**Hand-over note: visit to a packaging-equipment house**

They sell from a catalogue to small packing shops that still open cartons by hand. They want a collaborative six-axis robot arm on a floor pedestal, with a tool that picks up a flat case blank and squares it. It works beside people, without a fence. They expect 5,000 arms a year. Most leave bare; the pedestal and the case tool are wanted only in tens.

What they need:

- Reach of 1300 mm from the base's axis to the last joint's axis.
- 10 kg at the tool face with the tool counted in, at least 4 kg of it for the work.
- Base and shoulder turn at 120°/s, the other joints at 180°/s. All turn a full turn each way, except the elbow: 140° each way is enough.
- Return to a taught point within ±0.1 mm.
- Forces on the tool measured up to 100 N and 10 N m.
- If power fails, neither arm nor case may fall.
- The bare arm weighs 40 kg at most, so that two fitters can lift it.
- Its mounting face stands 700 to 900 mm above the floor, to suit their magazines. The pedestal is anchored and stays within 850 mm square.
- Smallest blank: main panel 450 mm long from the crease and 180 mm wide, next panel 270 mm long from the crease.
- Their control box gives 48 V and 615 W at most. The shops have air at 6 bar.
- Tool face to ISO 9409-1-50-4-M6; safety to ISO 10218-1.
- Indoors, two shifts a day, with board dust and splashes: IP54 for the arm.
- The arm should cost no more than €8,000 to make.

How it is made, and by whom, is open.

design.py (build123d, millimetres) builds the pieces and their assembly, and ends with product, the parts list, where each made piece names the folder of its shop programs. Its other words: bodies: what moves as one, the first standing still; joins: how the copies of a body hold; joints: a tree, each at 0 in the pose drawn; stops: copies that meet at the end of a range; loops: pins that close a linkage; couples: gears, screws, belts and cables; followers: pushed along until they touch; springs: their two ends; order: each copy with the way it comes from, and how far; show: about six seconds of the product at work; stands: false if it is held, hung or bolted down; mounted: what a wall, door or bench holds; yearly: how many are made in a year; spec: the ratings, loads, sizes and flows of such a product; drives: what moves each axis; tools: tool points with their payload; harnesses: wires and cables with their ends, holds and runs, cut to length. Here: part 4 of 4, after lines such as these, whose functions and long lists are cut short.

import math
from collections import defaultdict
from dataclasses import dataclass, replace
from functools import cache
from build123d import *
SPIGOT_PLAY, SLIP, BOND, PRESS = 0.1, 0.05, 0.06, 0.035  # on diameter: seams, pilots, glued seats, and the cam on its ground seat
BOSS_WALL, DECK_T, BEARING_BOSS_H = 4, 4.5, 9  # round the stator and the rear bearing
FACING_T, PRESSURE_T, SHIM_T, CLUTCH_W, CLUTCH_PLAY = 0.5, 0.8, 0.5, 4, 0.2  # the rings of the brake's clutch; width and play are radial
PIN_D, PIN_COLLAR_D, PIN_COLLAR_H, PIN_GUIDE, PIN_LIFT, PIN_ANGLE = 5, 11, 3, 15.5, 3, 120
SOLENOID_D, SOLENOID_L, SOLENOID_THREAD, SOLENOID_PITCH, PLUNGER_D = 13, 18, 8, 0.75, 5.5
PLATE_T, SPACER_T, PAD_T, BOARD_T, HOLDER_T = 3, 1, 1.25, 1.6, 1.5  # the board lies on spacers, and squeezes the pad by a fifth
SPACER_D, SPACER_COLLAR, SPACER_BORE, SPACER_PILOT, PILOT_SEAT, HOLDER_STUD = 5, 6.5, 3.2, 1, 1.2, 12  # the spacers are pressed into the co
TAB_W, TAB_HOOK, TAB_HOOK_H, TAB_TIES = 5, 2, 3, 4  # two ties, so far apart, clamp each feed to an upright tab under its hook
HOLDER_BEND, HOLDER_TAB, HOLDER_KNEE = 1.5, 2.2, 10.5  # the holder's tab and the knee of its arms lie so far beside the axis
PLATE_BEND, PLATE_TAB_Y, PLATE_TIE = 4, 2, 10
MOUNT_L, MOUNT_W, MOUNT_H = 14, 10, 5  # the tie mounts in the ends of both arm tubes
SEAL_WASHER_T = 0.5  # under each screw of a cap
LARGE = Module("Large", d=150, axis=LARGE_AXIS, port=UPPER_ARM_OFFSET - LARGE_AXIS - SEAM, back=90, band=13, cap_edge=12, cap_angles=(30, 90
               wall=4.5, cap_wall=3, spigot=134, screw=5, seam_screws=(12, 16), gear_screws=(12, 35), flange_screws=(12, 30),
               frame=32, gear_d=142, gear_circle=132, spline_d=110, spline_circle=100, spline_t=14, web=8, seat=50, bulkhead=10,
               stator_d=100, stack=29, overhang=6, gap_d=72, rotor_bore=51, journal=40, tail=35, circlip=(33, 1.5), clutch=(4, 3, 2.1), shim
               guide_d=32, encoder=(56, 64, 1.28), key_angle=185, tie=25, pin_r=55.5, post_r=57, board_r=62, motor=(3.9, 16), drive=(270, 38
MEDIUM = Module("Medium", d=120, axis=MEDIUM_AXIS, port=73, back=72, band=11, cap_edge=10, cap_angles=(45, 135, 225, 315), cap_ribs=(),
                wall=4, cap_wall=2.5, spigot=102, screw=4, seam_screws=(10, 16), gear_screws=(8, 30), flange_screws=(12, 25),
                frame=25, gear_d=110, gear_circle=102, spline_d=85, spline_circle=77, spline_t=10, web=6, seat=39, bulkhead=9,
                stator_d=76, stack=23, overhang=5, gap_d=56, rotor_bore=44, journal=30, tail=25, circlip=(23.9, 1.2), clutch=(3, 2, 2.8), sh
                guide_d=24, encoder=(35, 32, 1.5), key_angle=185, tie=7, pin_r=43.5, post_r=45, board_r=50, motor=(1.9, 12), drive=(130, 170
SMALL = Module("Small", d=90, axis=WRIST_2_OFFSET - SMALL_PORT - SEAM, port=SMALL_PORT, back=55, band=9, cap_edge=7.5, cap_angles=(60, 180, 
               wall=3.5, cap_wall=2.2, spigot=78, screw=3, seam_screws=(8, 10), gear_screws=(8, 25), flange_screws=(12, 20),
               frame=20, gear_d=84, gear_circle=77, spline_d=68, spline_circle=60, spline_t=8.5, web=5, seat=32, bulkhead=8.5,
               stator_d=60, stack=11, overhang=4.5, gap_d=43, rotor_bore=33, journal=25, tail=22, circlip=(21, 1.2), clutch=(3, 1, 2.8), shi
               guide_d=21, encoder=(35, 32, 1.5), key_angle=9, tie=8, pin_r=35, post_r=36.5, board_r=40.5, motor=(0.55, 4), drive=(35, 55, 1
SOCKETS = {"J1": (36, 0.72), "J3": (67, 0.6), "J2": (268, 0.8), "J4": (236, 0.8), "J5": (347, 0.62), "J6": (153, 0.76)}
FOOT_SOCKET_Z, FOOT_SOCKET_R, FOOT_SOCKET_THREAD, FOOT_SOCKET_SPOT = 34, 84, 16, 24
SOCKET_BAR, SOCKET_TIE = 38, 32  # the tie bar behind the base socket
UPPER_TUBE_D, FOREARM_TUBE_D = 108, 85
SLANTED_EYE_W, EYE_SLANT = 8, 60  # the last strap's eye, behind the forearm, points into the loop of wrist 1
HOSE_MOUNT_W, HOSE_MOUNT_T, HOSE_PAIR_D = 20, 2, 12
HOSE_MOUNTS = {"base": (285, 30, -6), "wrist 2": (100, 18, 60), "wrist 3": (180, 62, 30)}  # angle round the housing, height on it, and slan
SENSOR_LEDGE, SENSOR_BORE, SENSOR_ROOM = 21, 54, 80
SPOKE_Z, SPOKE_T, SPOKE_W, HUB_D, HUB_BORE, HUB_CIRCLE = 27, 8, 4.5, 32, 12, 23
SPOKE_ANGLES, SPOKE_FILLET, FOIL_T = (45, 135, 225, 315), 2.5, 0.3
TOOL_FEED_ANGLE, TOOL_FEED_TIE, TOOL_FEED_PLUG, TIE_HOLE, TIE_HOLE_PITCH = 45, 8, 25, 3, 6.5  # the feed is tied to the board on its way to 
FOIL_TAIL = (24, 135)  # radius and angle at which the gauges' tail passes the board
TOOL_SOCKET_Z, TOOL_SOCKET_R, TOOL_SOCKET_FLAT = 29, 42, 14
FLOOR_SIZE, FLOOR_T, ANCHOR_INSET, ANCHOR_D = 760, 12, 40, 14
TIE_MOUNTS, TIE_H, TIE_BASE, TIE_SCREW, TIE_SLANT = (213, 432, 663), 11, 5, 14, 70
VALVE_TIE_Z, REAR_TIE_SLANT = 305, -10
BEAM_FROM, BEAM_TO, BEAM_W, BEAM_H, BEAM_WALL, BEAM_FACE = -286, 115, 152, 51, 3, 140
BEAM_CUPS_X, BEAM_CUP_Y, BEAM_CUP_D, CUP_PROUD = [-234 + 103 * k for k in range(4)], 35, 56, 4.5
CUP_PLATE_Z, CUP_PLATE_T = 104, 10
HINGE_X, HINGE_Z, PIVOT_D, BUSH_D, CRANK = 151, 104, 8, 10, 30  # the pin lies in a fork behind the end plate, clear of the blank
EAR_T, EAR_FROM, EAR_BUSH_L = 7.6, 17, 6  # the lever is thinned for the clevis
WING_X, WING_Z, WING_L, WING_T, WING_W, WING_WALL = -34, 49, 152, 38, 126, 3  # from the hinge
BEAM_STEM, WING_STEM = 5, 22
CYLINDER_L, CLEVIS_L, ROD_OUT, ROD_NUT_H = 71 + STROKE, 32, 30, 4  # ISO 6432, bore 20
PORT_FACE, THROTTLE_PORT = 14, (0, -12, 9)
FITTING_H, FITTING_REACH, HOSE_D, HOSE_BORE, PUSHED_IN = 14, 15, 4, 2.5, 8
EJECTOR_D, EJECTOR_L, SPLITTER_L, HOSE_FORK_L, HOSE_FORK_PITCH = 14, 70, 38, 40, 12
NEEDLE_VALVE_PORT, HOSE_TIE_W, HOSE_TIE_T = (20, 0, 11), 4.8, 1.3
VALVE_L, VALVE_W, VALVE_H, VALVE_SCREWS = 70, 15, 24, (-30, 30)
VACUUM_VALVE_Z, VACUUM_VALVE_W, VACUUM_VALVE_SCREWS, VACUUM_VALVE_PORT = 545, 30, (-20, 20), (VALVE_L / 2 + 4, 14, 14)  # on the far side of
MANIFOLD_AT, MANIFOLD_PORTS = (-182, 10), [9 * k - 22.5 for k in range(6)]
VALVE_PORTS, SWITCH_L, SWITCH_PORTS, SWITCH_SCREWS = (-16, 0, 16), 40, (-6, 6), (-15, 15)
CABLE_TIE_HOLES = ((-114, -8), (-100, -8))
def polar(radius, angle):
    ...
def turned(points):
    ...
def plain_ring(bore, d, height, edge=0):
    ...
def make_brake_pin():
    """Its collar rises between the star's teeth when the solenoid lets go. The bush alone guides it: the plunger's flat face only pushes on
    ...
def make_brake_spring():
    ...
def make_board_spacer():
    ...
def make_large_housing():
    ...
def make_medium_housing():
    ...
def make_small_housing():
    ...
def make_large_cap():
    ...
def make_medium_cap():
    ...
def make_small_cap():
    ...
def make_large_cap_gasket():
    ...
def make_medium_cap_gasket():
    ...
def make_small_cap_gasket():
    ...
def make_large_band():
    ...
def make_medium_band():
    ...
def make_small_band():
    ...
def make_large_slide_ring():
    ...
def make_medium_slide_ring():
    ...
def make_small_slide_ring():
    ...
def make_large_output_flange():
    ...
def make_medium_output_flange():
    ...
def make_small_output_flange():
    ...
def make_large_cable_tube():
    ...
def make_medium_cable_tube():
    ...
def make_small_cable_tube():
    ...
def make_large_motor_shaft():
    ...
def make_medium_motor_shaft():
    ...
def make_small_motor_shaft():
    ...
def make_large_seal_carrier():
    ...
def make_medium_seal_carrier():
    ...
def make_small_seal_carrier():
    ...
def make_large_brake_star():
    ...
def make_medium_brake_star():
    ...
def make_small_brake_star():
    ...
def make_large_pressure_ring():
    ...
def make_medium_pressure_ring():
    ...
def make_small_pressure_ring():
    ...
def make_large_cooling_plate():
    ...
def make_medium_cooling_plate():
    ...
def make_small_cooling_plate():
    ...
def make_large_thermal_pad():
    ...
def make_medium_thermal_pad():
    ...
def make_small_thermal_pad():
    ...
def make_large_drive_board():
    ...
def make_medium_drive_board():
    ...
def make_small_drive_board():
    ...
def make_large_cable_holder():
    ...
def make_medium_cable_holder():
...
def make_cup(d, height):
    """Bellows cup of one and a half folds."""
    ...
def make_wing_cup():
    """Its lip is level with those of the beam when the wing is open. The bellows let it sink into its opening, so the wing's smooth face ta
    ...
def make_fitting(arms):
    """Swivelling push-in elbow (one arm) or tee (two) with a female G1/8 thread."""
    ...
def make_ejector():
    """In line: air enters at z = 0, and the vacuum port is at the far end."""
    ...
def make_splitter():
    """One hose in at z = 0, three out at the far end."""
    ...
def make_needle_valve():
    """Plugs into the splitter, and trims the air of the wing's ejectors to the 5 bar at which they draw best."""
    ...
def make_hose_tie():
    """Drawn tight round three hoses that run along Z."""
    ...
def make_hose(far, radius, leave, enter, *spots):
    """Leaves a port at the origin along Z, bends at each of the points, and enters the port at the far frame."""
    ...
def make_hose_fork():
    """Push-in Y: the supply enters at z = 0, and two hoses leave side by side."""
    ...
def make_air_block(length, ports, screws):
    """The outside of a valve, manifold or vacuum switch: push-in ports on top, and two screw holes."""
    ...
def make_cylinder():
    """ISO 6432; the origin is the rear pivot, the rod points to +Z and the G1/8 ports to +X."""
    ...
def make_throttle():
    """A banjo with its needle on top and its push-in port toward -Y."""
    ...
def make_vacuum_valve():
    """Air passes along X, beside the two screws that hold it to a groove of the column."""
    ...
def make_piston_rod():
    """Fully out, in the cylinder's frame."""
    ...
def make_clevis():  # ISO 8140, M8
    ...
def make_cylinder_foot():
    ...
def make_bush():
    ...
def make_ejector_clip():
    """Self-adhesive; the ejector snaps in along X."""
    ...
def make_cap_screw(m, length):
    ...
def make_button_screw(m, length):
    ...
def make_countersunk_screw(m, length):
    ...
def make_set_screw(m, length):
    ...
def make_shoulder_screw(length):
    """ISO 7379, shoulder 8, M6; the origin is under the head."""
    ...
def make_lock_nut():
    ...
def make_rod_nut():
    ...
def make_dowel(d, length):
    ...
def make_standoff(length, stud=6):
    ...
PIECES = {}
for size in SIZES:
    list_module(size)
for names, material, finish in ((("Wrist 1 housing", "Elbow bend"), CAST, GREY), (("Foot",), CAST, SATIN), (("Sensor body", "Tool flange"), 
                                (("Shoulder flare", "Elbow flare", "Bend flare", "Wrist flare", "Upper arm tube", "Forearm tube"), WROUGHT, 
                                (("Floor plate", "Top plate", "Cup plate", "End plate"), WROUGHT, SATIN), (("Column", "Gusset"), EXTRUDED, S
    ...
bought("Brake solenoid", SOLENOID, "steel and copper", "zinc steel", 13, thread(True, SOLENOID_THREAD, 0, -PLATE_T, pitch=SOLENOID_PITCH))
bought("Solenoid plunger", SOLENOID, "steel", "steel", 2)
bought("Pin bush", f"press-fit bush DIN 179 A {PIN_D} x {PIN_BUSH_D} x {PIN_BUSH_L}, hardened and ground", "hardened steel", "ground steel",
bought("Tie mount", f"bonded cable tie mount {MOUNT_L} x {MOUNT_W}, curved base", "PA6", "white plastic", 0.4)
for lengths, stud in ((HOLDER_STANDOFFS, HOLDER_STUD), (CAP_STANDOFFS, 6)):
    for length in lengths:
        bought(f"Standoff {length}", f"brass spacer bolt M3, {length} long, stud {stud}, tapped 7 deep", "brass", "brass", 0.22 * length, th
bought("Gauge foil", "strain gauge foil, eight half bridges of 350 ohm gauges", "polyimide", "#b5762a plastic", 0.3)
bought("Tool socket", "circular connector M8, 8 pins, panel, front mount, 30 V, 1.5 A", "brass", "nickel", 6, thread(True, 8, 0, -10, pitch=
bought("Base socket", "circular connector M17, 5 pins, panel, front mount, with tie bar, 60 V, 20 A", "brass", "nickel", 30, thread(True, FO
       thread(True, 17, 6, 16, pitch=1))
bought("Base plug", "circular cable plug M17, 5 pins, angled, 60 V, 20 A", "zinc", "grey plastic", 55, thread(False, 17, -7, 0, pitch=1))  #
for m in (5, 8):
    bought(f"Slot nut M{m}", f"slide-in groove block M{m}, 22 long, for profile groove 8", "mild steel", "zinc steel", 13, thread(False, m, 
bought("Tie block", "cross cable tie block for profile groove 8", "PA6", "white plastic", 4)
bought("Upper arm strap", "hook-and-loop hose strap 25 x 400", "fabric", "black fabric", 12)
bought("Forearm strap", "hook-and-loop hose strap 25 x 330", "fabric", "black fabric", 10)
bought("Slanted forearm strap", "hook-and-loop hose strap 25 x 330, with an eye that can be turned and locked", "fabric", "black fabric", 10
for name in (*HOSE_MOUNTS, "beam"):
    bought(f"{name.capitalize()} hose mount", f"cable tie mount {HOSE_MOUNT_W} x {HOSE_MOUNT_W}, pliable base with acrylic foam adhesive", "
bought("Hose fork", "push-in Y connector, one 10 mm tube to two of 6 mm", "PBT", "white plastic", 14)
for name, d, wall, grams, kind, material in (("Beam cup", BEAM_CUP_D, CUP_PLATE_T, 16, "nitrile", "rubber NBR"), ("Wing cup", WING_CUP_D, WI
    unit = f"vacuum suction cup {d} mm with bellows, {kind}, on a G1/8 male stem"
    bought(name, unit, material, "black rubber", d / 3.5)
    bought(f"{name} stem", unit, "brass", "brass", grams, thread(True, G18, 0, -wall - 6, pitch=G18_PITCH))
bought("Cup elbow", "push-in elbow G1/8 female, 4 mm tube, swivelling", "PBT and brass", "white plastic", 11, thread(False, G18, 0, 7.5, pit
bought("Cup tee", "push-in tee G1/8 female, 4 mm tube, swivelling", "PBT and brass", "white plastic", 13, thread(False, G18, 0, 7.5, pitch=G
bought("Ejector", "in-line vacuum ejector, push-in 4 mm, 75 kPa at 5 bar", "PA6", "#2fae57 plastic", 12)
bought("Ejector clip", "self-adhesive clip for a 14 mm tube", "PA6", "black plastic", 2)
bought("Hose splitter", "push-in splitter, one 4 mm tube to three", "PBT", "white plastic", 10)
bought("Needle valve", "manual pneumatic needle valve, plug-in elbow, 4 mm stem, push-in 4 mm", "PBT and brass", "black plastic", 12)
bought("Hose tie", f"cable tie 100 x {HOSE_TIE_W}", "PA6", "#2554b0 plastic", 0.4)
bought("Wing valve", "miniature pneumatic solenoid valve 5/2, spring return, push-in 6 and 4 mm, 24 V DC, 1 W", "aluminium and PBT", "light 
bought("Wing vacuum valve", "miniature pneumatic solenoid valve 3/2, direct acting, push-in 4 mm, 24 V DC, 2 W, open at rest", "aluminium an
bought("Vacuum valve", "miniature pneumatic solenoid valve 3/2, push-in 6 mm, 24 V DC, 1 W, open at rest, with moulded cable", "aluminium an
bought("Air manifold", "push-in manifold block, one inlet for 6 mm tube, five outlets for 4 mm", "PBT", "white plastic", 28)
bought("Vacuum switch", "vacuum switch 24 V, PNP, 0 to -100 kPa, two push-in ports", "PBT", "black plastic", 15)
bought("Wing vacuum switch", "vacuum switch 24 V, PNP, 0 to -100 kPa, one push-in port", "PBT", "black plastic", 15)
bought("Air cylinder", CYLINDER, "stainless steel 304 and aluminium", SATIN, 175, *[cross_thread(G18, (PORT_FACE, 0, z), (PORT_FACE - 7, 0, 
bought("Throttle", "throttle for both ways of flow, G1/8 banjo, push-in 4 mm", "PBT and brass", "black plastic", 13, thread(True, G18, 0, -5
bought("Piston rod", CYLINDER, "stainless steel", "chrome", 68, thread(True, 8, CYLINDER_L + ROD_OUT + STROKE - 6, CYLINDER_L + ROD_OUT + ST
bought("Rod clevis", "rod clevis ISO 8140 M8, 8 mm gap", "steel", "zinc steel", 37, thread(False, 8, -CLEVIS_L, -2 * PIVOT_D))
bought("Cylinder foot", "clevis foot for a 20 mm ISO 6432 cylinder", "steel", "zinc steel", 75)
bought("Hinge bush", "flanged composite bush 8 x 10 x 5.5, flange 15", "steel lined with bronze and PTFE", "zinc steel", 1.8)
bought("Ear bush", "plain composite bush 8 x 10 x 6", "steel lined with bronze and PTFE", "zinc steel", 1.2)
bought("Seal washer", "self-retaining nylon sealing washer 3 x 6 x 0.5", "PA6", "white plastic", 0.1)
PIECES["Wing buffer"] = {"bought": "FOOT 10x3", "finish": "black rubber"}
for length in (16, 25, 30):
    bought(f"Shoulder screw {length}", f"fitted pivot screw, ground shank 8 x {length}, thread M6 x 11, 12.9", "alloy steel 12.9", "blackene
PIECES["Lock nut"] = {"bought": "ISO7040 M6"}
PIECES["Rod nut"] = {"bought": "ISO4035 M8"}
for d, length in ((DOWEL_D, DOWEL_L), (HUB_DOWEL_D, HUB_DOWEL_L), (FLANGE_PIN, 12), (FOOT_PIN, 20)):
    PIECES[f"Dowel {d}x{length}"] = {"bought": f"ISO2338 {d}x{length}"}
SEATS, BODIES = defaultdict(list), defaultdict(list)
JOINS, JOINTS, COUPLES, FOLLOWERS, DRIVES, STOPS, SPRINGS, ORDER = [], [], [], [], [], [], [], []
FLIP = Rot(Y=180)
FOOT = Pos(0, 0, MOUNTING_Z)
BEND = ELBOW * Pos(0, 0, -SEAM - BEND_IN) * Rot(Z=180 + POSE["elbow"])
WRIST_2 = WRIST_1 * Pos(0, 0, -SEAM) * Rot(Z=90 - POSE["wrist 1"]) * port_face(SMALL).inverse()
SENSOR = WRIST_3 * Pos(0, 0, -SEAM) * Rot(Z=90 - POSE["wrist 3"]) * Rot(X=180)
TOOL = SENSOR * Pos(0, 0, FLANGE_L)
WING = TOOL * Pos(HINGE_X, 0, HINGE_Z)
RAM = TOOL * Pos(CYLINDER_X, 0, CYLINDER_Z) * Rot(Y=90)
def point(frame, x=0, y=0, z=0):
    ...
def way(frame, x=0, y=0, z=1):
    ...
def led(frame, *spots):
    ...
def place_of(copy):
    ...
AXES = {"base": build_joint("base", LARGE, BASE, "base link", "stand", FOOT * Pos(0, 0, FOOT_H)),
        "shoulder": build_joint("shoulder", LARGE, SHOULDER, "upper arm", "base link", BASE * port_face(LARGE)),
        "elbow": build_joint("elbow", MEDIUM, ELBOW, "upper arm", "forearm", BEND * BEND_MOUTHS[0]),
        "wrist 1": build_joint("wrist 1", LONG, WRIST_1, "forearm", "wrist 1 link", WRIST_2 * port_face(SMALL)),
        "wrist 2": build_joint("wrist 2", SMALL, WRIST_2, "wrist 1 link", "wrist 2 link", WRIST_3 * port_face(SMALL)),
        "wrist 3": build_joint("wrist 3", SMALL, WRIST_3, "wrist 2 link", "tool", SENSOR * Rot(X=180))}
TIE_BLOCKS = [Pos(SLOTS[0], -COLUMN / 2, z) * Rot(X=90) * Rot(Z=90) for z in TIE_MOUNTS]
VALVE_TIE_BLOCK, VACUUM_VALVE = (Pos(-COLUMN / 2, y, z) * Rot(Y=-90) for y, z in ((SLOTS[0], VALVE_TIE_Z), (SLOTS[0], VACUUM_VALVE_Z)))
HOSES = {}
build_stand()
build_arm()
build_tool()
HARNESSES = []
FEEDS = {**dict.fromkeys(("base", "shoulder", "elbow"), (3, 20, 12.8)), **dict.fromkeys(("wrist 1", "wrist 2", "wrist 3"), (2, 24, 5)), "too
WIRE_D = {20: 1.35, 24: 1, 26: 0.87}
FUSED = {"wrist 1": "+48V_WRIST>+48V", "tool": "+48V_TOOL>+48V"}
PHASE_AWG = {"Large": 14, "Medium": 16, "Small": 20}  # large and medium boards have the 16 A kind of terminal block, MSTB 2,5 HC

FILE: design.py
FREE_LENGTHS = {  # mm, in the order of each harness's runs
    "Feed of base": [19, 260, 80, 80, TAB_TIES], "Feed of shoulder": [100, 125, TAB_TIES, 230, 80, 80, TAB_TIES], "Feed of elbow": [100, 125, TAB_TIES, 80, 415, 60, 66, 80, TAB_TIES],
    "Feed of wrist 1": [55, 60, TAB_TIES, 295, 415, 75, 62, 70, TAB_TIES], "Feed of wrist 2": [65, 70, TAB_TIES, 155, 50, 70, TAB_TIES],
    "Feed of wrist 3": [50, 55, TAB_TIES, 140, 50, 70, TAB_TIES], "Feed of tool": [55, TAB_TIES, 130, 11], "Tool socket leads": [22], "Gauge tail": [14],
    "Motor of base": [96], "Brake of base": [50], "Motor of shoulder": [96], "Brake of shoulder": [50], "Motor of elbow": [93], "Brake of elbow": [41],
    "Motor of wrist 1": [91], "Brake of wrist 1": [39], "Motor of wrist 2": [91], "Brake of wrist 2": [39], "Motor of wrist 3": [91], "Brake of wrist 3": [39],
    "Robot cable": [385, 221, 465], "Tool cable": [195, 120, 100, 90, 175, 250], "Air supply": [605], "Cylinder rear hose": [178], "Cylinder front hose": [330],
    "Valve cable": [220, 555], "Valve hose": [180], "Wing feed hose": [95], "Wing hose": [285, 305],
    "Ejector hose 1": [335], "Ejector hose 2": [175], "Ejector hose 3": [330], "Ejector hose 4": [175], "Suction hose 3": [58],
    "Switch hose 1": [175], "Suction hose 4": [250], "Switch hose 2": [100], "Switch hose 3": [270], "Cup hose 1": [40], "Cup hose 2": [40],
    "Cup hose 3": [155], "Cup hose 4": [40], "Cup hose 5": [36], "Cup hose 6": [36], "Cup hose 7": [36],
    "Dress pack": [345, 245, 395, 1300, 890, 298, 460, 460, 720, 690, 660, 320, 370],
}


def harness(name, ends, runs, holds=(), **more):
    """Puts the free lengths into the runs: one after each end or hold but the last."""
    lengths, laid = iter(FREE_LENGTHS.get(name, ())), []
    for run in runs:
        run = run if isinstance(run, dict) else {"via": run}
        via = [item for stop in run["via"][:-1] for item in ([stop, next(lengths, 0)] if isinstance(stop, str) else [stop])]
        laid.append({**run, "via": via + run["via"][-1:]})
    HARNESSES.append({"name": name, "ends": ends, "holds": dict(holds), "runs": laid, **more})


def end(copy, by, frame, **more):
    """An end at a frame's origin, which leaves along its Z."""
    return {"on": copy, "by": by, "at": point(frame), "out": way(frame), "row": way(frame, 0, 1, 0), **more}


def hold(frame, **how):
    return {"at": point(frame), "along": way(frame), **how}


def arch(got, ref, start, height):
    """Points of a bow over a drive board, from above a point on it down into a socket."""
    s, (angle, share) = got["size"], SOCKETS[ref]
    socket, start = Vector(polar(share * s.board_r, angle)), Vector(start)
    return led(got["frame"], *[start + (socket - start) * part + Vector(0, 0, s.board_top + height - drop) for part, drop in ((0.2, 3), (0.55, 0), (0.9, 3))])


def bundle_r(feed):
    pairs, gauge, _ = FEEDS[feed]
    return 0.6 * math.sqrt(2 * pairs * WIRE_D[gauge] ** 2 + 2 * WIRE_D[26] ** 2) + 0.05


def board_side(tag, name, feed, centre):
    """Power and bus plugs of one board, with their way to the ties on the cable holder or to those by the side port."""
    got, upper = AXES[name], f"{tag} upper"
    s, frame, board = got["size"], got["frame"], got["drive board"][0]
    power, bus = ("J1", "J3") if feed == name else ("J2", "J4")
    if centre:
        spot, z, how = (bundle_r(feed) - HOLDER_TAB, 0), s.board_top + s.holder_h + s.tie, dict.fromkeys(("tie", "after"), got["cable holder"][0])
    else:
        spot, z, how = (s.tongue, PLATE_TAB_Y - TAB_W / 2 - bundle_r(feed)), s.plate_z + PLATE_TIE, {"tie": got["cooling plate"][0]}
    rise, top = ([], s.holder_h + s.tie + 12.5) if centre else (led(frame, (*spot, s.board_top + 18)), 28)
    return ({f"{tag} power": {"board": board, "ref": power, "keyed": "by its length; like power sockets carry the same poles"}, f"{tag} bus": {"board": board, "ref": bus, "keyed": "by its white and orange pair, which both bus sockets carry alike"}},
            {tag: hold(frame * Pos(*spot, z), **how), upper: hold(frame * Pos(*spot, z + TAB_TIES), **how)},
            [[upper, *rise, *arch(got, power, spot, top), f"{tag} power"], {"via": [upper, *rise, *arch(got, bus, spot, top - 1), f"{tag} bus"], "cover": "twisted"}, [tag, upper]])


def through_tube(name):
    """From the cable holder to the output face."""
    s = AXES[name]["size"]
    return led(AXES[name]["frame"], (0, 0, s.board_z), (0, 0, s.seat), (0, 0, s.hub_z + 4))


def out_of_port(name):
    """From the plate's tab toward the side port."""
    s = AXES[name]["size"]
    return led(AXES[name]["frame"], (s.tongue + 3, -1, min(s.axis + 4, s.plate_z - 9)))


def under_plate(name):
    """From the plate's tab in a bow into an arm tube."""
    s = AXES[name]["size"]
    return led(AXES[name]["frame"], (s.tongue + 3, -2, s.plate_z - 1), (s.tongue + 14, -1, s.plate_z - 4))


def link(name, source, sink, between, pins=None, mounts=()):
    """The power wires and the bus pair that reach a joint; between holds the points of each stretch, from one tie mount to the next."""
    pairs, gauge, amps = FEEDS[name]
    ends = [(pins or {}).get(tag, [*[f"{tag} power.{k}" for k in range(2 * pairs, 0, -1)], f"{tag} bus.1", f"{tag} bus.2"]) for tag in ("from", "to")]
    kinds = [*[(net, f"AWG{gauge} flex PTFE {colour}", round(amps / pairs, 2)) for net, colour in ((FUSED.get(name, "+48V"), "red"), ("GND", "black")) for _ in range(pairs)],
             ("BUS_A", "AWG26 flex PTFE white", 0.05), ("BUS_B", "AWG26 flex PTFE orange", 0.05)]
    ties = {f"mount {k}": hold(place_of(f"Tie mount-{k}") * Pos(0, 0, MOUNT_H + bundle_r(name)) * Rot(Y=90), tie=f"Tie mount-{k}", after=f"Tie mount-{k}") for k in mounts}
    stops = ["from", *ties, "to"]
    stretches = [{"via": [a, *points, b], "cover": "twisted"} for a, points, b in zip(stops, between, stops[1:])]
    harness(f"Feed of {name}", source[0] | sink[0], [*source[2], *stretches, *sink[2]], source[1] | ties | sink[1], after=CLOSED[name],
            wires=[[net, a, b, size, load] for (net, size, load), a, b in zip(kinds, *ends)])


def wire_arm():
    socket = place_of("Base socket-1")  # three leads are crimped into each of its two power contacts
    inlet = ({"socket": end("Base socket-1", "lead", socket * Pos(0, 0, -14) * FLIP, pitch=1.5)}, {"from": hold(socket * Pos(0, 0, -SOCKET_TIE) * FLIP, tie="Base socket-1", after="Base socket-1")}, [["socket", "from"]])
    link("base", inlet, board_side("to", "base", "base", True), [led(FOOT, (-18, 0, FOOT_SOCKET_Z + 8), (0, 0, 70)) + through_tube("base")[::-1]], {"from": [f"socket.{k + 1}" for k in range(8)]})
    link("shoulder", board_side("from", "base", "shoulder", False), board_side("to", "shoulder", "shoulder", True), [out_of_port("base") + through_tube("shoulder")[::-1]])
    link("elbow", board_side("from", "shoulder", "elbow", False), board_side("to", "elbow", "elbow", False),
         [under_plate("shoulder"), [], under_plate("elbow")[::-1]], mounts=(1, 2))
    link("wrist 1", board_side("from", "elbow", "wrist 1", True), board_side("to", "wrist 1", "wrist 1", False),
         [through_tube("elbow") + led(BEND, (8, 0, 25), (45, 0, -20)), [], under_plate("wrist 1")[::-1]], mounts=(3, 4))
    for before, name in (("wrist 1", "wrist 2"), ("wrist 2", "wrist 3")):
        link(name, board_side("from", before, name, True), board_side("to", name, name, False), [through_tube(before) + out_of_port(name)])
    plugs, holds, runs = board_side("from", "wrist 3", "tool", True)
    bridge = place_of("Tool board-1") * Rot(Z=TOOL_FEED_ANGLE) * Pos(TOOL_FEED_TIE, 0, BOARD_T + 1.2) * Rot(Y=90)
    outlet = {"to bus": {"board": "Tool board-1", "ref": "J1", "after": "Tool board-1"}}, {"to": hold(bridge, tie="Tool board-1", after="Tool board-1")}, [["to", "to bus"]]
    link("tool", ({"from bus": plugs["from bus"]}, holds, runs[1:]), outlet, [through_tube("wrist 3")], {tag: [f"{tag} bus.{k}" for k in (4, 3, 1, 2)] for tag in ("from", "to")})
    for name, got in AXES.items():
        s, frame, board = got["size"], got["frame"], got["drive board"][0]
        riser = (max(s.board_flat + 4, s.stator_d / 2 + BOSS_WALL + 3), -12)
        harness(f"Motor of {name}", {"motor": end(got["windings"][0], "lead", frame * Pos(s.stator_d / 2 - 4, 0, s.deck - 3) * Rot(Y=45), pitch=2.5),
                                     "drive": {"board": board, "ref": "J5", "fitted_in_place": True, "amps": 10 if s.name == "Small" else 16}},
                [["motor", *led(frame, (riser[0], -3, s.deck + 3), (*riser, s.plate_z), (*riser, s.board_top + 12)), *arch(got, "J5", riser, 28), "drive"]], after=board,
                wires=[[phase, f"motor.{k}", f"drive.{k}", f"AWG{PHASE_AWG[s.name]} flex PTFE {colour}", s.motor[1]] for k, phase, colour in zip((1, 2, 3), "UVW", ("red", "yellow", "blue"))])
        harness(f"Brake of {name}", {"coil": end(got["solenoid"][0], "lead", place_of(got["solenoid"][0]) * Pos(0, 0, SOLENOID_L), pitch=2), "drive": {"board": board, "ref": "J6", "keyed": "by its red and black leads"}},
                [["coil", *arch(got, "J6", polar(s.solenoid_r, PIN_ANGLE), 25), "drive"]], after=board,
                wires=[["+12V_SAFE", "coil.1", "drive.1", "AWG26 red", 0.25], ["BRAKE", "coil.2", "drive.2", "AWG26 black", 0.25]])
    harness("Tool socket leads", {"socket": end("Tool socket-1", "lead", place_of("Tool socket-1") * Pos(0, 0, -15) * FLIP * Rot(Z=90), pitch=0.9), "board": {"board": "Tool board-1", "ref": "J2", "fitted_in_place": True}},
            [["socket", *led(SENSOR, (0, -21.5, TOOL_SOCKET_Z - 3), (0, -20, SENSOR_LEDGE - 2)), "board"]], after="Tool board-1",
            wires=[[net, f"socket.{k}", f"board.{k}", f"AWG28 PTFE {colour}", 0.6 if net in ("+24V", "GND") else 0.05] for k, (net, colour) in enumerate(TOOL_PINS.items(), 1)])
    tail = SENSOR * Pos(0, 0, SPOKE_Z - FOIL_T) * FLIP * Rot(Z=FOIL_TAIL[1]) * Pos(FOIL_TAIL[0], 0)
    harness("Gauge tail", {"foil": end("Gauge foil-1", "lead", tail), "board": {"board": "Tool board-1", "ref": "J3"}}, [{"via": ["foil", point(tail, 0, 0, 8.3), "board"], "dressed": True}],
            after="Tool board-1", cables=[{"kind": "FFC 10-way 0.5 pitch", "d": 0.2, "from": "foil", "to": "board", "amps": 0.04}])

def wire_outside():
    outlet = place_of("Base plug-1") * Pos(-30, 0, 12) * Rot(Y=-90)
    ties = {f"tie {k}": hold(at * Pos(0, 0, TIE_H + 5) * Rot(Y=90), tie=f"Tie block-{k}") for k, at in enumerate(TIE_BLOCKS, 1)}
    harness("Robot cable", {"arm": end("Base socket-1", "M17 5", outlet, drawn="Base plug-1"), "box": {"by": "open", "at": [-360, -230, FLOOR_T + 5], "out": [0.7, 0.7, 0]}},
            [["arm", [-118, -15, 720], [-108, -75, 620], [-68, -98, 520], "tie 2", "tie 1", [-96, -100, 111], [-171, -100, 50], [-255, -133, 20], "box"]], {k: ties[k] for k in ("tie 1", "tie 2")},
            cables=[{"kind": "2x2.5 + 2x0.25 screened robot cable, grey", "d": 10, "from": "arm", "to": "box", "amps": 12.8}])
    harness("Valve cable", {"valve": end("Vacuum valve-1", "lead", VACUUM_VALVE * Pos(-VALVE_L / 2, 0, VALVE_H - 8) * Rot(Y=-90)), "box": {"by": "open", "at": [-368, -218, FLOOR_T + 3], "out": [0.7, 0.7, 0]}},
            [["valve", [-108, -78, 400], "tie", [-108, -84, 220], [-108, -90, 125], [-175, -90, 45], [-262, -120, 18], "box"]], {"tie": hold(VALVE_TIE_BLOCK * Pos(0, 0, TIE_H + 3) * Rot(Y=90), tie="Tie block-5")},
            cables=[{"kind": "2x0.5 control cable, black", "d": 6, "from": "valve", "to": "box", "cores": [["DO0", "1", "1", "brown", 0.05], ["0V", "2", "2", "blue", 0.05]]}])
    units = {"wing": "Wing valve-1", "grip": "Wing vacuum valve-1", "near": "Vacuum switch-1", "far": "Vacuum switch-2", "side": "Wing vacuum switch-1"}
    ends = {tag: end(copy, f"JST PH {3 if 'switch' in copy else 2}", place_of(copy) * Rot(Z=180 * ("switch" in copy)) * Pos((SWITCH_L if "switch" in copy else VALVE_L) / 2, 0, VALVE_H - 4) * Rot(Y=90),
                     keyed="by the colour of its signal wire") for tag, copy in units.items()}
    # Each valve has 24 V on its pin 1, and an output of its own on pin 2.
    chains = (("+24V", "flange.5", "grip.1", "wing.1", "side.1"), ("+24V", "flange.5", "near.1", "far.1"), ("GND", "flange.8", "side.2"), ("GND", "flange.8", "near.2", "far.2"),
              ("TO0", "flange.7", "wing.2"), ("TO1", "flange.6", "grip.2"), ("TI0", "flange.4", "near.3"), ("TI1", "flange.3", "far.3"), ("AI2", "flange.1", "side.3"))
    harness("Tool cable", {"flange": end("Tool socket-1", "M8 8", place_of("Tool socket-1") * Pos(0, 0, 8), exit=way(TOOL, -1, 0, 1)), **ends},
            [{"via": via, "cover": "sleeve"} for via in (["flange", *led(TOOL, (-60, -50, 50), (-105, -35, 92)), "tie"], ["tie", *led(TOOL, (-108, 8, 84), (-112, -40, 76)), "wing"],
                                                         ["tie", *led(TOOL, (-100, 12, 96), (-88, 2, 86), (-102, -14, 82)), "grip"],
                                                         ["tie", *led(TOOL, (-114, 25, 92), (-124, 50, 84)), "near"],
                                                         ["tie", *led(TOOL, (-98, 40, 97), (-55, 46, 97), (-10, 60, 84)), "far"],
                                                         ["tie", *led(TOOL, (-102, 10, 84), (-98, -20, 70), (-60, -58, 82), (10, -62, 88)), "side"])],
            {"tie": hold(TOOL * Pos(sum(map(Vector, CABLE_TIE_HOLES), Vector()) / 2) * Pos(0, 0, CUP_PLATE_Z - 3) * Rot(X=-90), tie="Cup plate-1")},
            wires=[[net, a, b, f"AWG26 {TOOL_PINS[net]}", 0.2] for net, *pins in chains for a, b in zip(pins, pins[1:])])


def port(copy, x=0, y=0, z=0, turn=Rot()):
    return end(copy, "fitting", place_of(copy) * Pos(x, y, z) * turn)


def hose(name, a, b, between=(), d=4, colour="clear", holds=(), **more):
    harness(name, {"a": a, "b": b}, [["a", *between, "b"]], holds, cables=[{"kind": f"PU hose {d}x{ {4: 2.5, 6: 4, 10: 7}[d] } {colour}", "d": d, "from": "a", "to": "b"}], **more)


def lay_hoses():
    """Air at 6 bar goes from the fork to the wing valve, and through the vacuum valve to the manifold. The wing's three ejectors have a valve of their own behind that.
    Beam and wing both grip the blank at the pick. While the wing folds, its vacuum is shut off: its face pushes the panel round, and the idle cups slide over it.
    At the end of the stroke it grips again with the full 75 kPa, and holds the case square."""
    top = VALVE_H + 4
    wing_a, wing_in, wing_b = (port("Wing valve-1", x, z=top) for x in VALVE_PORTS)
    grip_in, grip_out = (port("Wing vacuum valve-1", x, z=top) for x in VALVE_PORTS[::2])
    vacuum_out, vacuum_in = (port("Vacuum valve-1", side * VACUUM_VALVE_PORT[0], *VACUUM_VALVE_PORT[1:], Rot(Y=90 * side)) for side in (1, -1))
    manifold = [port("Air manifold-1", x, z=top) for x in MANIFOLD_PORTS]
    switches = [[port(f"Vacuum switch-{k}", x, z=top) for x in SWITCH_PORTS] for k in (1, 2)]
    air, suction = ([port(f"Ejector-{k + 1}", z=z, turn=turn) for k in range(7)] for z, turn in ((0, FLIP), (EJECTOR_L, Rot())))
    pairs = [port(f"Cup tee-{k + 1}", -FITTING_REACH, 0, FITTING_H, Rot(Y=-90)) for k in range(8)]
    rear, front = (port(f"Throttle-{k}", *THROTTLE_PORT, Rot(X=90)) for k in (1, 2))
    hose("Air supply", {"by": "open", "at": [-155, -489, 6], "out": [0.2, 1, 0]}, port("Hose fork-1", turn=FLIP), [[-130, -370, 20], [-125, -257, 22], [-160, -140, 150]], 10, "blue")
    for name, a, b, between in (
            ("Cylinder rear hose", wing_b, rear, [(-160, -52, 52), (-100, -50, 45), (-48, -35, 49)]), ("Cylinder front hose", wing_a, front, [(-190, -58, 45), (-100, -64, 35), (30, -55, 45), (51, -36, 38)]),
            ("Wing feed hose", manifold[5], grip_in, [(-164, 7, 54), (-179, -2, 42), (-194, -12, 54)]),
            ("Ejector hose 1", manifold[1], air[0], [(-192, 5, 45), (-150, -60, 25), (-70, -130, 70), (-55, -165, 108)]),
            ("Ejector hose 2", manifold[2], air[1], [(-183, 8, 48), (-140, 2, 25), (-125, 15, 0), (-145, 28, -8)]),
            ("Ejector hose 3", manifold[3], air[2], [(-172, 14, 50), (-100, 45, 25), (0, 66, 15), (55, 62, 18), (50, 42, 26)]), ("Ejector hose 4", manifold[4], air[3], [(-163, 10, 52), (-130, 12, 36), (-60, 15, 28)]),
            ("Switch hose 3", port("Wing vacuum switch-1", SWITCH_PORTS[1], z=top), pairs[7], [(102, -64, 46), (150, -76, 50), (185, -88, 110), (178, -80, 168)]),
            ("Suction hose 3", suction[2], switches[0][1], [(-65, 50, 50)]), ("Switch hose 1", switches[0][0], pairs[2], [(-84, 66, 52), (-40, 70, 60), (4, 62, 74), (3, 39, 87)]),
            ("Suction hose 4", suction[3], switches[1][0], [(89, 18, 10), (128, 22, 22), (122, 36, 46), (50, 54, 42), (31, 58, 58)]),
            ("Switch hose 2", switches[1][1], pairs[3], [(48, 64, 55), (70, 76, 60), (75, 68, 83)])):
        hose(name, a, b, led(TOOL, *between))
    nose = hold(RAM * Pos(0, 13.1, CYLINDER_L + 10), tie="Air cylinder-1")
    hose("Wing hose", grip_out, port("Needle valve-1", *NEEDLE_VALVE_PORT, Rot(Y=90)),
         [*led(TOOL, (-152, -6, 54), (-100, 28, 60), (-20, 42, 62), (30, 40, 66)), "tie", *led(TOOL, (138, 34, 60), (244, 110, 76))], holds={"tie": nose})
    elbows = [f"Cup elbow-{k + 1}" for k in range(6)]
    for k, mate in enumerate([*elbows[:4], "Cup tee-8", *elbows[4:]], 1):
        hose(f"Cup hose {k}", *[port(fitting, FITTING_REACH, 0, FITTING_H, Rot(Y=90)) for fitting in (f"Cup tee-{k}", mate)],
             led(TOOL, (-82, 30, 88), (-93, 0, 88), (-82, -30, 88)) if k == 3 else (), after=mate)
    # The dress pack is held on every link, so each loop crosses one joint. Near a full turn those at the shoulder and wrists still flex or twist too much, and must grow.
    eyes = {"Upper arm strap-1": strap_eye(UPPER_TUBE_D), "Upper arm strap-2": strap_eye(UPPER_TUBE_D),
            "Forearm strap-1": strap_eye(FOREARM_TUBE_D), "Slanted forearm strap-1": strap_eye(FOREARM_TUBE_D, EYE_SLANT)}
    holds = {f"strap {k}": hold(place_of(copy) * eye, by=copy) for k, (copy, eye) in enumerate(eyes.items(), 1)}
    for name, copy, slant in (("tie", "Tie block-3", TIE_SLANT), ("rear tie", "Tie block-4", REAR_TIE_SLANT)):
        holds[name] = hold(place_of(copy) * Pos(0, 0, TIE_H + HOSE_PAIR_D / 2) * Rot(Z=slant) * Rot(Y=90), tie=copy)
    for name in (*HOSE_MOUNTS, "beam"):
        copy = f"{name.capitalize()} hose mount-1"
        holds[name] = hold(place_of(copy) * Pos(0, 0, MOUNT_H + HOSE_PAIR_D / 2) * Rot(Y=90), tie=copy)
    left, right = (port("Hose fork-1", side * HOSE_FORK_PITCH / 2, z=HOSE_FORK_L) for side in (-1, 1))
    hose("Valve hose", right, vacuum_in, [[-106, -82, 420]], 6, "blue")
    # The loops of base, shoulder and wrists hang behind the column and the arm
    harness("Dress pack", {"left": left, "right": vacuum_out, "wing": wing_in, "vacuum": manifold[0]},
            [["left", [-80, -112, 500], [-46, -100, 610], "tie"], ["right", [-96, -38, 645], [-98, 10, 715], "rear tie"],
             ["tie", [-115, -105, 690], [-160, -100, 730], [-175, -55, 765], [-145, 0, 755], [-110, 45, 725], "rear tie"],
             ["rear tie", [-120, 80, 585], [-240, 190, 505], [-355, 330, 530], [-355, 380, 690], [-265, 315, 845], [-160, 220, 970], [-40, 100, 990], "base"],
             ["base", [-10, 95, 830], [-10, 105, 720], [-80, 100, 645], [-180, 95, 670], [-235, 95, 765], [-235, 100, 875], [-215, 130, 985], "strap 1"],
             ["strap 1", "strap 2", [-170, 470, 1320], [-60, 410, 1320], [-25, 345, 1380], "strap 3"],
             ["strap 3", *led(BEND, (210, -25, -50), (285, -5, -75), (355, 20, -95), (425, 50, -90), (480, 60, -40)), "strap 4"],
             ["strap 4", *led(BEND, (420, 15, 75), (335, 10, 80), (285, 45, 20), (330, 80, -45), (415, 90, -50), (495, 85, -10), (535, 70, 65)), "wrist 2"],
             ["wrist 2", *led(WRIST_2, (-75, 45, -30), (-130, 55, -95), (-155, 80, -170), (-125, 120, -235), (-50, 145, -250), (15, 130, -200), (30, 70, -140)), "wrist 3"],
             ["wrist 3", *led(TOOL, (30, -80, -60), (15, -150, -25), (-20, -220, -5), (-85, -260, 5), (-165, -245, 20), (-195, -180, 45), (-170, -110, 70)), "beam"],
             ["beam", *led(TOOL, (-55, -85, 105), (-35, -70, 60), (-65, -60, 15), (-115, -55, 5), (-165, -50, 30)), "wing"],
             ["beam", *led(TOOL, (-50, -85, 100), (-30, -55, 50), (-70, -30, 10), (-125, -10, 0), (-180, 5, 25)), "vacuum"]], holds,
            cables=[{"kind": "PU hose 6x4 blue", "d": 6, "from": a, "to": b} for a, b in (("left", "wing"), ("right", "vacuum"))])


CLOSED = {"base": "@base joint", "shoulder": "@shoulder joint", "elbow": "@Upper arm tube", "wrist 1": "@Forearm tube", "wrist 2": "@wrist 2 joint", "wrist 3": "@wrist 3 joint", "tool": "@force sensor"}
TOOL_PINS = {"AI2": "white", "AI3": "brown", "TI1": "green", "TI0": "yellow", "+24V": "grey", "TO1": "pink", "TO0": "blue", "GND": "red"}  # M8, 8 pins
wire_arm()
wire_outside()
lay_hoses()

def copies(name, piece):
    return [place * piece for place in SEATS[name]]


if __name__ == "__main__":
    assembly = Compound(children=[
        *copies("Large housing", make_large_housing()),  # Large housing
        *copies("Large cap", make_large_cap()),  # Large cap
        *copies("Large cap gasket", make_large_cap_gasket()),  # Large cap gasket
        *copies("Large band", make_large_band()),  # Large band
        *copies("Large slide ring", make_large_slide_ring()),  # Large slide ring
        *copies("Large output flange", make_large_output_flange()),  # Large output flange
        *copies("Large cable tube", make_large_cable_tube()),  # Large cable tube
        *copies("Large motor shaft", make_large_motor_shaft()),  # Large motor shaft
        *copies("Large brake star", make_large_brake_star()),  # Large brake star
        *copies("Large cooling plate", make_large_cooling_plate()),  # Large cooling plate
        *copies("Large thermal pad", make_large_thermal_pad()),  # Large thermal pad
        *copies("Large drive board", make_large_drive_board()),  # Large drive board
        *copies("Large cable holder", make_large_cable_holder()),  # Large cable holder
        *copies("Large circular spline", make_circular_spline(LARGE)),  # Large circular spline
        *copies("Large flexspline", make_flexspline(LARGE)),  # Large flexspline
        *copies("Large wave generator", make_wave_generator(LARGE)),  # Large wave generator
        *copies("Large main bearing outer ring", make_main_bearing_outer(LARGE)),  # Large main bearing outer ring
        *copies("Large main bearing inner ring", make_main_bearing_inner(LARGE)),  # Large main bearing inner ring
        *copies("Large stator", make_stator(LARGE)),  # Large stator
        *copies("Large windings", make_windings(LARGE)),  # Large windings
        *copies("Large rotor", make_rotor(LARGE)),  # Large rotor
        *copies("Large shaft bearing inner ring", make_bearing_inner(*LARGE.shaft_bearing)),  # Large shaft bearing inner ring
        *copies("Large shaft bearing outer ring", make_bearing_outer(*LARGE.shaft_bearing)),  # Large shaft bearing outer ring
        *copies("Large preload washer", make_preload_washer(LARGE)),  # Large preload washer
        *copies("Large friction washer", make_friction_washer(LARGE)),  # Large friction washer
        *copies("Large facing", make_facing(LARGE)),  # Large facing
        *copies("Large pressure ring", make_large_pressure_ring()),  # Large pressure ring
        *copies("Large shim", plain_ring(LARGE.tail, LARGE.shim_d, SHIM_T)),  # Large shim
        *copies("Large circlip", make_circlip(LARGE)),  # Large circlip
        *copies("Large lip seal", make_lip_seal(LARGE.spigot - SPIGOT_PLAY, LARGE.gear_d)),  # Large lip seal
        *copies("Large seal carrier", make_large_seal_carrier()),  # Large seal carrier
        *copies("Large inner seal", make_lip_seal(LARGE.land, LARGE.bearing_d)),  # Large inner seal
        *copies("Large guide bearing inner ring", make_bearing_inner(*LARGE.guide_bearing)),  # Large guide bearing inner ring
        *copies("Large guide bearing outer ring", make_bearing_outer(*LARGE.guide_bearing)),  # Large guide bearing outer ring
        *copies("Large motor encoder ring", make_motor_encoder_ring(LARGE)),  # Large motor encoder ring
        *copies("Large output encoder ring", make_output_encoder_ring(LARGE)),  # Large output encoder ring
        *copies("Medium housing", make_medium_housing()),  # Medium housing
        *copies("Medium cap", make_medium_cap()),  # Medium cap
        *copies("Medium cap gasket", make_medium_cap_gasket()),  # Medium cap gasket
        *copies("Medium band", make_medium_band()),  # Medium band
        *copies("Medium slide ring", make_medium_slide_ring()),  # Medium slide ring
        *copies("Medium output flange", make_medium_output_flange()),  # Medium output flange
        *copies("Medium cable tube", make_medium_cable_tube()),  # Medium cable tube
        *copies("Medium motor shaft", make_medium_motor_shaft()),  # Medium motor shaft
        *copies("Medium brake star", make_medium_brake_star()),  # Medium brake star
        *copies("Medium cooling plate", make_medium_cooling_plate()),  # Medium cooling plate
        *copies("Medium thermal pad", make_medium_thermal_pad()),  # Medium thermal pad
        *copies("Medium drive board", make_medium_drive_board()),  # Medium drive board
        *copies("Medium cable holder", make_medium_cable_holder()),  # Medium cable holder
        *copies("Medium circular spline", make_circular_spline(MEDIUM)),  # Medium circular spline
        *copies("Medium flexspline", make_flexspline(MEDIUM)),  # Medium flexspline
        *copies("Medium wave generator", make_wave_generator(MEDIUM)),  # Medium wave generator
        *copies("Medium main bearing outer ring", make_main_bearing_outer(MEDIUM)),  # Medium main bearing outer ring
        *copies("Medium main bearing inner ring", make_main_bearing_inner(MEDIUM)),  # Medium main bearing inner ring
        *copies("Medium stator", make_stator(MEDIUM)),  # Medium stator
        *copies("Medium windings", make_windings(MEDIUM)),  # Medium windings
        *copies("Medium rotor", make_rotor(MEDIUM)),  # Medium rotor
        *copies("Medium shaft bearing inner ring", make_bearing_inner(*MEDIUM.shaft_bearing)),  # Medium shaft bearing inner ring
        *copies("Medium shaft bearing outer ring", make_bearing_outer(*MEDIUM.shaft_bearing)),  # Medium shaft bearing outer ring
        *copies("Medium preload washer", make_preload_washer(MEDIUM)),  # Medium preload washer
        *copies("Medium friction washer", make_friction_washer(MEDIUM)),  # Medium friction washer
        *copies("Medium facing", make_facing(MEDIUM)),  # Medium facing
        *copies("Medium pressure ring", make_medium_pressure_ring()),  # Medium pressure ring
        *copies("Medium shim", plain_ring(MEDIUM.tail, MEDIUM.shim_d, SHIM_T)),  # Medium shim
        *copies("Medium circlip", make_circlip(MEDIUM)),  # Medium circlip
        *copies("Medium lip seal", make_lip_seal(MEDIUM.spigot - SPIGOT_PLAY, MEDIUM.gear_d)),  # Medium lip seal
        *copies("Medium seal carrier", make_medium_seal_carrier()),  # Medium seal carrier
        *copies("Medium inner seal", make_lip_seal(MEDIUM.land, MEDIUM.bearing_d)),  # Medium inner seal
        *copies("Medium guide bearing inner ring", make_bearing_inner(*MEDIUM.guide_bearing)),  # Medium guide bearing inner ring
        *copies("Medium guide bearing outer ring", make_bearing_outer(*MEDIUM.guide_bearing)),  # Medium guide bearing outer ring
        *copies("Medium motor encoder ring", make_motor_encoder_ring(MEDIUM)),  # Medium motor encoder ring
        *copies("Medium output encoder ring", make_output_encoder_ring(MEDIUM)),  # Medium output encoder ring
        *copies("Small housing", make_small_housing()),  # Small housing
        *copies("Small cap", make_small_cap()),  # Small cap
        *copies("Small cap gasket", make_small_cap_gasket()),  # Small cap gasket
        *copies("Small band", make_small_band()),  # Small band
        *copies("Small slide ring", make_small_slide_ring()),  # Small slide ring
        *copies("Small output flange", make_small_output_flange()),  # Small output flange
        *copies("Small cable tube", make_small_cable_tube()),  # Small cable tube
        *copies("Small motor shaft", make_small_motor_shaft()),  # Small motor shaft
        *copies("Small brake star", make_small_brake_star()),  # Small brake star
        *copies("Small cooling plate", make_small_cooling_plate()),  # Small cooling plate
        *copies("Small thermal pad", make_small_thermal_pad()),  # Small thermal pad
        *copies("Small drive board", make_small_drive_board()),  # Small drive board
        *copies("Small cable holder", make_small_cable_holder()),  # Small cable holder
        *copies("Small circular spline", make_circular_spline(SMALL)),  # Small circular spline
        *copies("Small flexspline", make_flexspline(SMALL)),  # Small flexspline
        *copies("Small wave generator", make_wave_generator(SMALL)),  # Small wave generator
        *copies("Small main bearing outer ring", make_main_bearing_outer(SMALL)),  # Small main bearing outer ring
        *copies("Small main bearing inner ring", make_main_bearing_inner(SMALL)),  # Small main bearing inner ring
        *copies("Small stator", make_stator(SMALL)),  # Small stator
        *copies("Small windings", make_windings(SMALL)),  # Small windings
        *copies("Small rotor", make_rotor(SMALL)),  # Small rotor
        *copies("Small shaft bearing inner ring", make_bearing_inner(*SMALL.shaft_bearing)),  # Small shaft bearing inner ring
        *copies("Small shaft bearing outer ring", make_bearing_outer(*SMALL.shaft_bearing)),  # Small shaft bearing outer ring
        *copies("Small preload washer", make_preload_washer(SMALL)),  # Small preload washer
        *copies("Small friction washer", make_friction_washer(SMALL)),  # Small friction washer
        *copies("Small facing", make_facing(SMALL)),  # Small facing
        *copies("Small pressure ring", make_small_pressure_ring()),  # Small pressure ring
        *copies("Small shim", plain_ring(SMALL.tail, SMALL.shim_d, SHIM_T)),  # Small shim
        *copies("Small circlip", make_circlip(SMALL)),  # Small circlip
        *copies("Small lip seal", make_lip_seal(SMALL.spigot - SPIGOT_PLAY, SMALL.gear_d)),  # Small lip seal
        *copies("Small seal carrier", make_small_seal_carrier()),  # Small seal carrier
        *copies("Small inner seal", make_lip_seal(SMALL.land, SMALL.bearing_d)),  # Small inner seal
        *copies("Small guide bearing inner ring", make_bearing_inner(*SMALL.guide_bearing)),  # Small guide bearing inner ring
        *copies("Small guide bearing outer ring", make_bearing_outer(*SMALL.guide_bearing)),  # Small guide bearing outer ring
        *copies("Small motor encoder ring", make_motor_encoder_ring(SMALL)),  # Small motor encoder ring
        *copies("Small output encoder ring", make_output_encoder_ring(SMALL)),  # Small output encoder ring
        *copies("Wrist 1 housing", make_wrist_1_housing()),  # Wrist 1 housing
        *copies("Elbow bend", make_elbow_bend()),  # Elbow bend
        *copies("Foot", make_foot()),  # Foot
        *copies("Sensor body", make_sensor_body()),  # Sensor body
        *copies("Tool flange", make_tool_flange()),  # Tool flange
        *copies("Shoulder flare", make_shoulder_flare()),  # Shoulder flare
        *copies("Elbow flare", make_elbow_flare()),  # Elbow flare
        *copies("Bend flare", make_bend_flare()),  # Bend flare
        *copies("Wrist flare", make_wrist_flare()),  # Wrist flare
        *copies("Upper arm tube", make_upper_arm_tube()),  # Upper arm tube
        *copies("Forearm tube", make_forearm_tube()),  # Forearm tube
        *copies("Floor plate", make_floor_plate()),  # Floor plate
        *copies("Top plate", make_top_plate()),  # Top plate
        *copies("Cup plate", make_cup_plate()),  # Cup plate
        *copies("End plate", make_end_plate()),  # End plate
        *copies("Column", make_column()),  # Column
        *copies("Gusset", make_gusset()),  # Gusset
        *copies("Tool adapter", make_tool_adapter()),  # Tool adapter
        *copies("Beam saddle", make_beam_saddle()),  # Beam saddle
        *copies("Hinge fork", make_hinge_fork()),  # Hinge fork
        *copies("Wing lever", make_wing_lever()),  # Wing lever
        *copies("Beam", make_beam()),  # Beam
        *copies("Wing", make_wing()),  # Wing
        *copies("Brake pin", make_brake_pin()),  # Brake pin
        *copies("Brake spring", make_brake_spring()),  # Brake spring
        *copies("Flange gasket", make_flange_gasket()),  # Flange gasket
        *copies("Tool board", make_tool_board()),  # Tool board
        *copies("Brake solenoid", make_solenoid()),  # Brake solenoid
        *copies("Solenoid plunger", make_plunger()),  # Solenoid plunger
        *copies("Pin bush", make_pin_bush()),  # Pin bush
        *copies("Tie mount", make_tie_mount()),  # Tie mount
        *copies("Standoff 10", make_standoff(10, HOLDER_STUD)),  # Standoff 10
        *copies("Standoff 25", make_standoff(25, HOLDER_STUD)),  # Standoff 25
        *copies("Standoff 15", make_standoff(15)),  # Standoff 15
        *copies("Standoff 30", make_standoff(30)),  # Standoff 30
        *copies("Standoff 40", make_standoff(40)),  # Standoff 40
        *copies("Standoff 50", make_standoff(50)),  # Standoff 50
        *copies("Gauge foil", make_gauge_foil()),  # Gauge foil
        *copies("Tool socket", make_tool_socket()),  # Tool socket
        *copies("Base socket", make_base_socket()),  # Base socket
        *copies("Base plug", make_base_plug()),  # Base plug
        *copies("Slot nut M5", make_slot_nut(5)),  # Slot nut M5
        *copies("Slot nut M8", make_slot_nut(8)),  # Slot nut M8
        *copies("Tie block", make_tie_block()),  # Tie block
        *copies("Upper arm strap", make_strap(UPPER_TUBE_D)),  # Upper arm strap
        *copies("Forearm strap", make_strap(FOREARM_TUBE_D)),  # Forearm strap
        *copies("Slanted forearm strap", make_strap(FOREARM_TUBE_D, SLANTED_EYE_W, EYE_SLANT)),  # Slanted forearm strap
        *copies("Base hose mount", make_hose_mount(LARGE.d, HOSE_MOUNTS["base"][-1])),  # Base hose mount
        *copies("Wrist 2 hose mount", make_hose_mount(SMALL.d, HOSE_MOUNTS["wrist 2"][-1])),  # Wrist 2 hose mount
        *copies("Wrist 3 hose mount", make_hose_mount(SMALL.d, HOSE_MOUNTS["wrist 3"][-1])),  # Wrist 3 hose mount
        *copies("Beam hose mount", make_hose_mount()),  # Beam hose mount
        *copies("Hose fork", make_hose_fork()),  # Hose fork
        *copies("Beam cup", make_cup(BEAM_CUP_D, BEAM_FACE + CUP_PROUD - CUP_PLATE_Z - CUP_PLATE_T - BEAM_STEM)),  # Beam cup
        *copies("Beam cup stem", make_cup_stem(BEAM_STEM, CUP_PLATE_T)),  # Beam cup stem
        *copies("Wing cup", make_wing_cup()),  # Wing cup
        *copies("Wing cup stem", make_cup_stem(WING_STEM, WING_WALL)),  # Wing cup stem
        *copies("Cup elbow", make_fitting(1)),  # Cup elbow
        *copies("Cup tee", make_fitting(2)),  # Cup tee
        *copies("Ejector", make_ejector()),  # Ejector
        *copies("Ejector clip", make_ejector_clip()),  # Ejector clip
        *copies("Hose splitter", make_splitter()),  # Hose splitter
        *copies("Needle valve", make_needle_valve()),  # Needle valve
        *copies("Hose tie", make_hose_tie()),  # Hose tie
        *copies("Wing valve", make_air_block(VALVE_L, VALVE_PORTS, VALVE_SCREWS)),  # Wing valve
        *copies("Wing vacuum valve", make_air_block(VALVE_L, VALVE_PORTS[::2], VALVE_SCREWS)),  # Wing vacuum valve
        *copies("Vacuum valve", make_vacuum_valve()),  # Vacuum valve
        *copies("Air manifold", make_air_block(VALVE_L, MANIFOLD_PORTS, VALVE_SCREWS)),  # Air manifold
        *copies("Vacuum switch", make_air_block(SWITCH_L, SWITCH_PORTS, SWITCH_SCREWS)),  # Vacuum switch
        *copies("Wing vacuum switch", make_air_block(SWITCH_L, SWITCH_PORTS[1:], SWITCH_SCREWS)),  # Wing vacuum switch
        *copies("Air cylinder", make_cylinder()),  # Air cylinder
        *copies("Throttle", make_throttle()),  # Throttle
        *copies("Piston rod", make_piston_rod()),  # Piston rod
        *copies("Rod clevis", make_clevis()),  # Rod clevis
        *copies("Cylinder foot", make_cylinder_foot()),  # Cylinder foot
        *copies("Hinge bush", make_bush()),  # Hinge bush
        *copies("Ear bush", plain_ring(PIVOT_D, BUSH_D, EAR_BUSH_L, 0.3)),  # Ear bush
        *copies("Board spacer", make_board_spacer()),  # Board spacer
        *copies("Seal washer", plain_ring(3, 6, SEAL_WASHER_T)),  # Seal washer
        *copies("Wing buffer", turned([(0, -3), (8.4, -3), (10, 0), (0, 0)])),  # Wing buffer
        *copies("Shoulder screw 16", make_shoulder_screw(16)),  # Shoulder screw 16
        *copies("Shoulder screw 25", make_shoulder_screw(25)),  # Shoulder screw 25
        *copies("Shoulder screw 30", make_shoulder_screw(30)),  # Shoulder screw 30
        *copies("Lock nut", make_lock_nut()),  # Lock nut
        *copies("Rod nut", make_rod_nut()),  # Rod nut
        *copies("Dowel 3x8", make_dowel(3, 8)),  # Dowel 3x8
        *copies("Dowel 4x12", make_dowel(4, 12)),  # Dowel 4x12
        *copies("Dowel 6x12", make_dowel(6, 12)),  # Dowel 6x12
        *copies("Dowel 8x20", make_dowel(8, 20)),  # Dowel 8x20
        *copies("Cap screw M5x35", make_cap_screw(5, 35)),  # Cap screw M5x35
        *copies("Cap screw M5x30", make_cap_screw(5, 30)),  # Cap screw M5x30
        *copies("Cap screw M3x12", make_cap_screw(3, 12)),  # Cap screw M3x12
        *copies("Set screw M2.5x8", make_set_screw(2.5, 8)),  # Set screw M2.5x8
        *copies("Button screw M3x8", make_button_screw(3, 8)),  # Button screw M3x8
        *copies("Cap screw M4x30", make_cap_screw(4, 30)),  # Cap screw M4x30
        *copies("Cap screw M4x25", make_cap_screw(4, 25)),  # Cap screw M4x25
        *copies("Cap screw M3x25", make_cap_screw(3, 25)),  # Cap screw M3x25
        *copies("Cap screw M3x20", make_cap_screw(3, 20)),  # Cap screw M3x20
        *copies("Button screw M8x16", make_button_screw(8, 16)),  # Button screw M8x16
        *copies("Cap screw M5x16", make_cap_screw(5, 16)),  # Cap screw M5x16
        *copies("Cap screw M8x25", make_cap_screw(8, 25)),  # Cap screw M8x25
        *copies("Cap screw M8x35", make_cap_screw(8, 35)),  # Cap screw M8x35
        *copies("Countersunk screw M5x16", make_countersunk_screw(5, 16)),  # Countersunk screw M5x16
        *copies("Countersunk screw M4x16", make_countersunk_screw(4, 16)),  # Countersunk screw M4x16
        *copies("Countersunk screw M3x10", make_countersunk_screw(3, 10)),  # Countersunk screw M3x10
        *copies("Cap screw M4x16", make_cap_screw(4, 16)),  # Cap screw M4x16
        *copies("Cap screw M2.5x6", make_cap_screw(2.5, 6)),  # Cap screw M2.5x6
        *copies("Cap screw M6x20", make_cap_screw(6, 20)),  # Cap screw M6x20
        *copies("Cap screw M5x12", make_cap_screw(5, 12)),  # Cap screw M5x12

        *copies("Cap screw M6x12", make_cap_screw(6, 12)),  # Cap screw M6x12
        *copies("Cap screw M3x30", make_cap_screw(3, 30)),  # Cap screw M3x30
        *copies("Cap screw M5x25", make_cap_screw(5, 25)),  # Cap screw M5x25
        *copies("Button screw M5x12", make_button_screw(5, 12)),  # Button screw M5x12
        *copies("Suction hose 1", make_hose(*HOSES["Suction hose 1"])),  # Suction hose 1
        *copies("Suction hose 2", make_hose(*HOSES["Suction hose 2"])),  # Suction hose 2
        *copies("Suction hose 5", make_hose(*HOSES["Suction hose 5"])),  # Suction hose 5
        *copies("Suction hose 6", make_hose(*HOSES["Suction hose 6"])),  # Suction hose 6
        *copies("Suction hose 7", make_hose(*HOSES["Suction hose 7"])),  # Suction hose 7
        *copies("Splitter hose", make_hose(*HOSES["Splitter hose"])),  # Splitter hose
        *copies("Ejector hose 6", make_hose(*HOSES["Ejector hose 6"])),  # Ejector hose 6
        *copies("Ejector hose 7", make_hose(*HOSES["Ejector hose 7"])),  # Ejector hose 7
    ])

product = {
    "name": "Collaborative six-axis arm with a case-erecting suction tool",
    "yearly": 5000,  # of the arm; an integrator makes the tool and the pedestal in tens
    "pieces": PIECES,
    "bodies": {"stand": BODIES["stand"], **BODIES},
    "joins": JOINS,
    "joints": JOINTS,
    "stops": STOPS,
    "loops": [{"between": ["rod", "wing"], "at": point(WING, CRANK, 0, -CRANK), "axis": way(WING, 0, 1, 0)}],
    "couples": COUPLES,
    "followers": FOLLOWERS,
    "springs": SPRINGS,
    "drives": DRIVES,
    "tools": [{"on": "Tool flange-1", "at": point(TOOL), "payload_kg": 10}],
    "harnesses": HARNESSES,
    "order": ORDER,
    "show": [
        {"move": {"base": 70, "shoulder": -25, "elbow": -15, "wrist 1": 72, "wrist 2": 2, "wrist 3": -33, "wing": 90}, "seconds": 1.5},
        {"move": {"base": 70, "shoulder": -65, "elbow": 5, "wrist 1": 103, "wrist 2": 2, "wrist 3": -33, "wing": 90}, "seconds": 1},
        {"move": {"base": 60, "shoulder": -35, "elbow": -10, "wrist 1": 88, "wrist 2": 30, "wrist 3": -33, "wing": 0}, "seconds": 1.2},
        {"move": {"base": -30, "shoulder": -70, "elbow": -20, "wrist 1": 133, "wrist 2": -25, "wrist 3": -33, "wing": 0}, "seconds": 1.5},
        {"move": {"base": 0, "shoulder": 0, "elbow": 0, "wrist 1": 0, "wrist 2": 0, "wrist 3": 0, "wing": 0}, "seconds": 1.5}],
    "stands": False,
    "mounted": ["Floor plate-1"],  # by four M12 floor anchors
    # The arm weighs 33.5 kg; 5 kg for the tool and 43 kg for the pedestal are estimates.
    # Volts, watts and the degree of protection are the arm's alone; the 0.75 bar is a vacuum, and the supply of air has 6 bar
    "spec": {"grams": 81500, "volts": 48, "watts": 615, "ip": 54,
             "flows": [{"of": "air", "bar": 0.75, "in": point(place_of("Wing cup-1"), z=8), "out": point(place_of("Ejector-5"), z=EJECTOR_L / 2), "bore": 2}]},
}
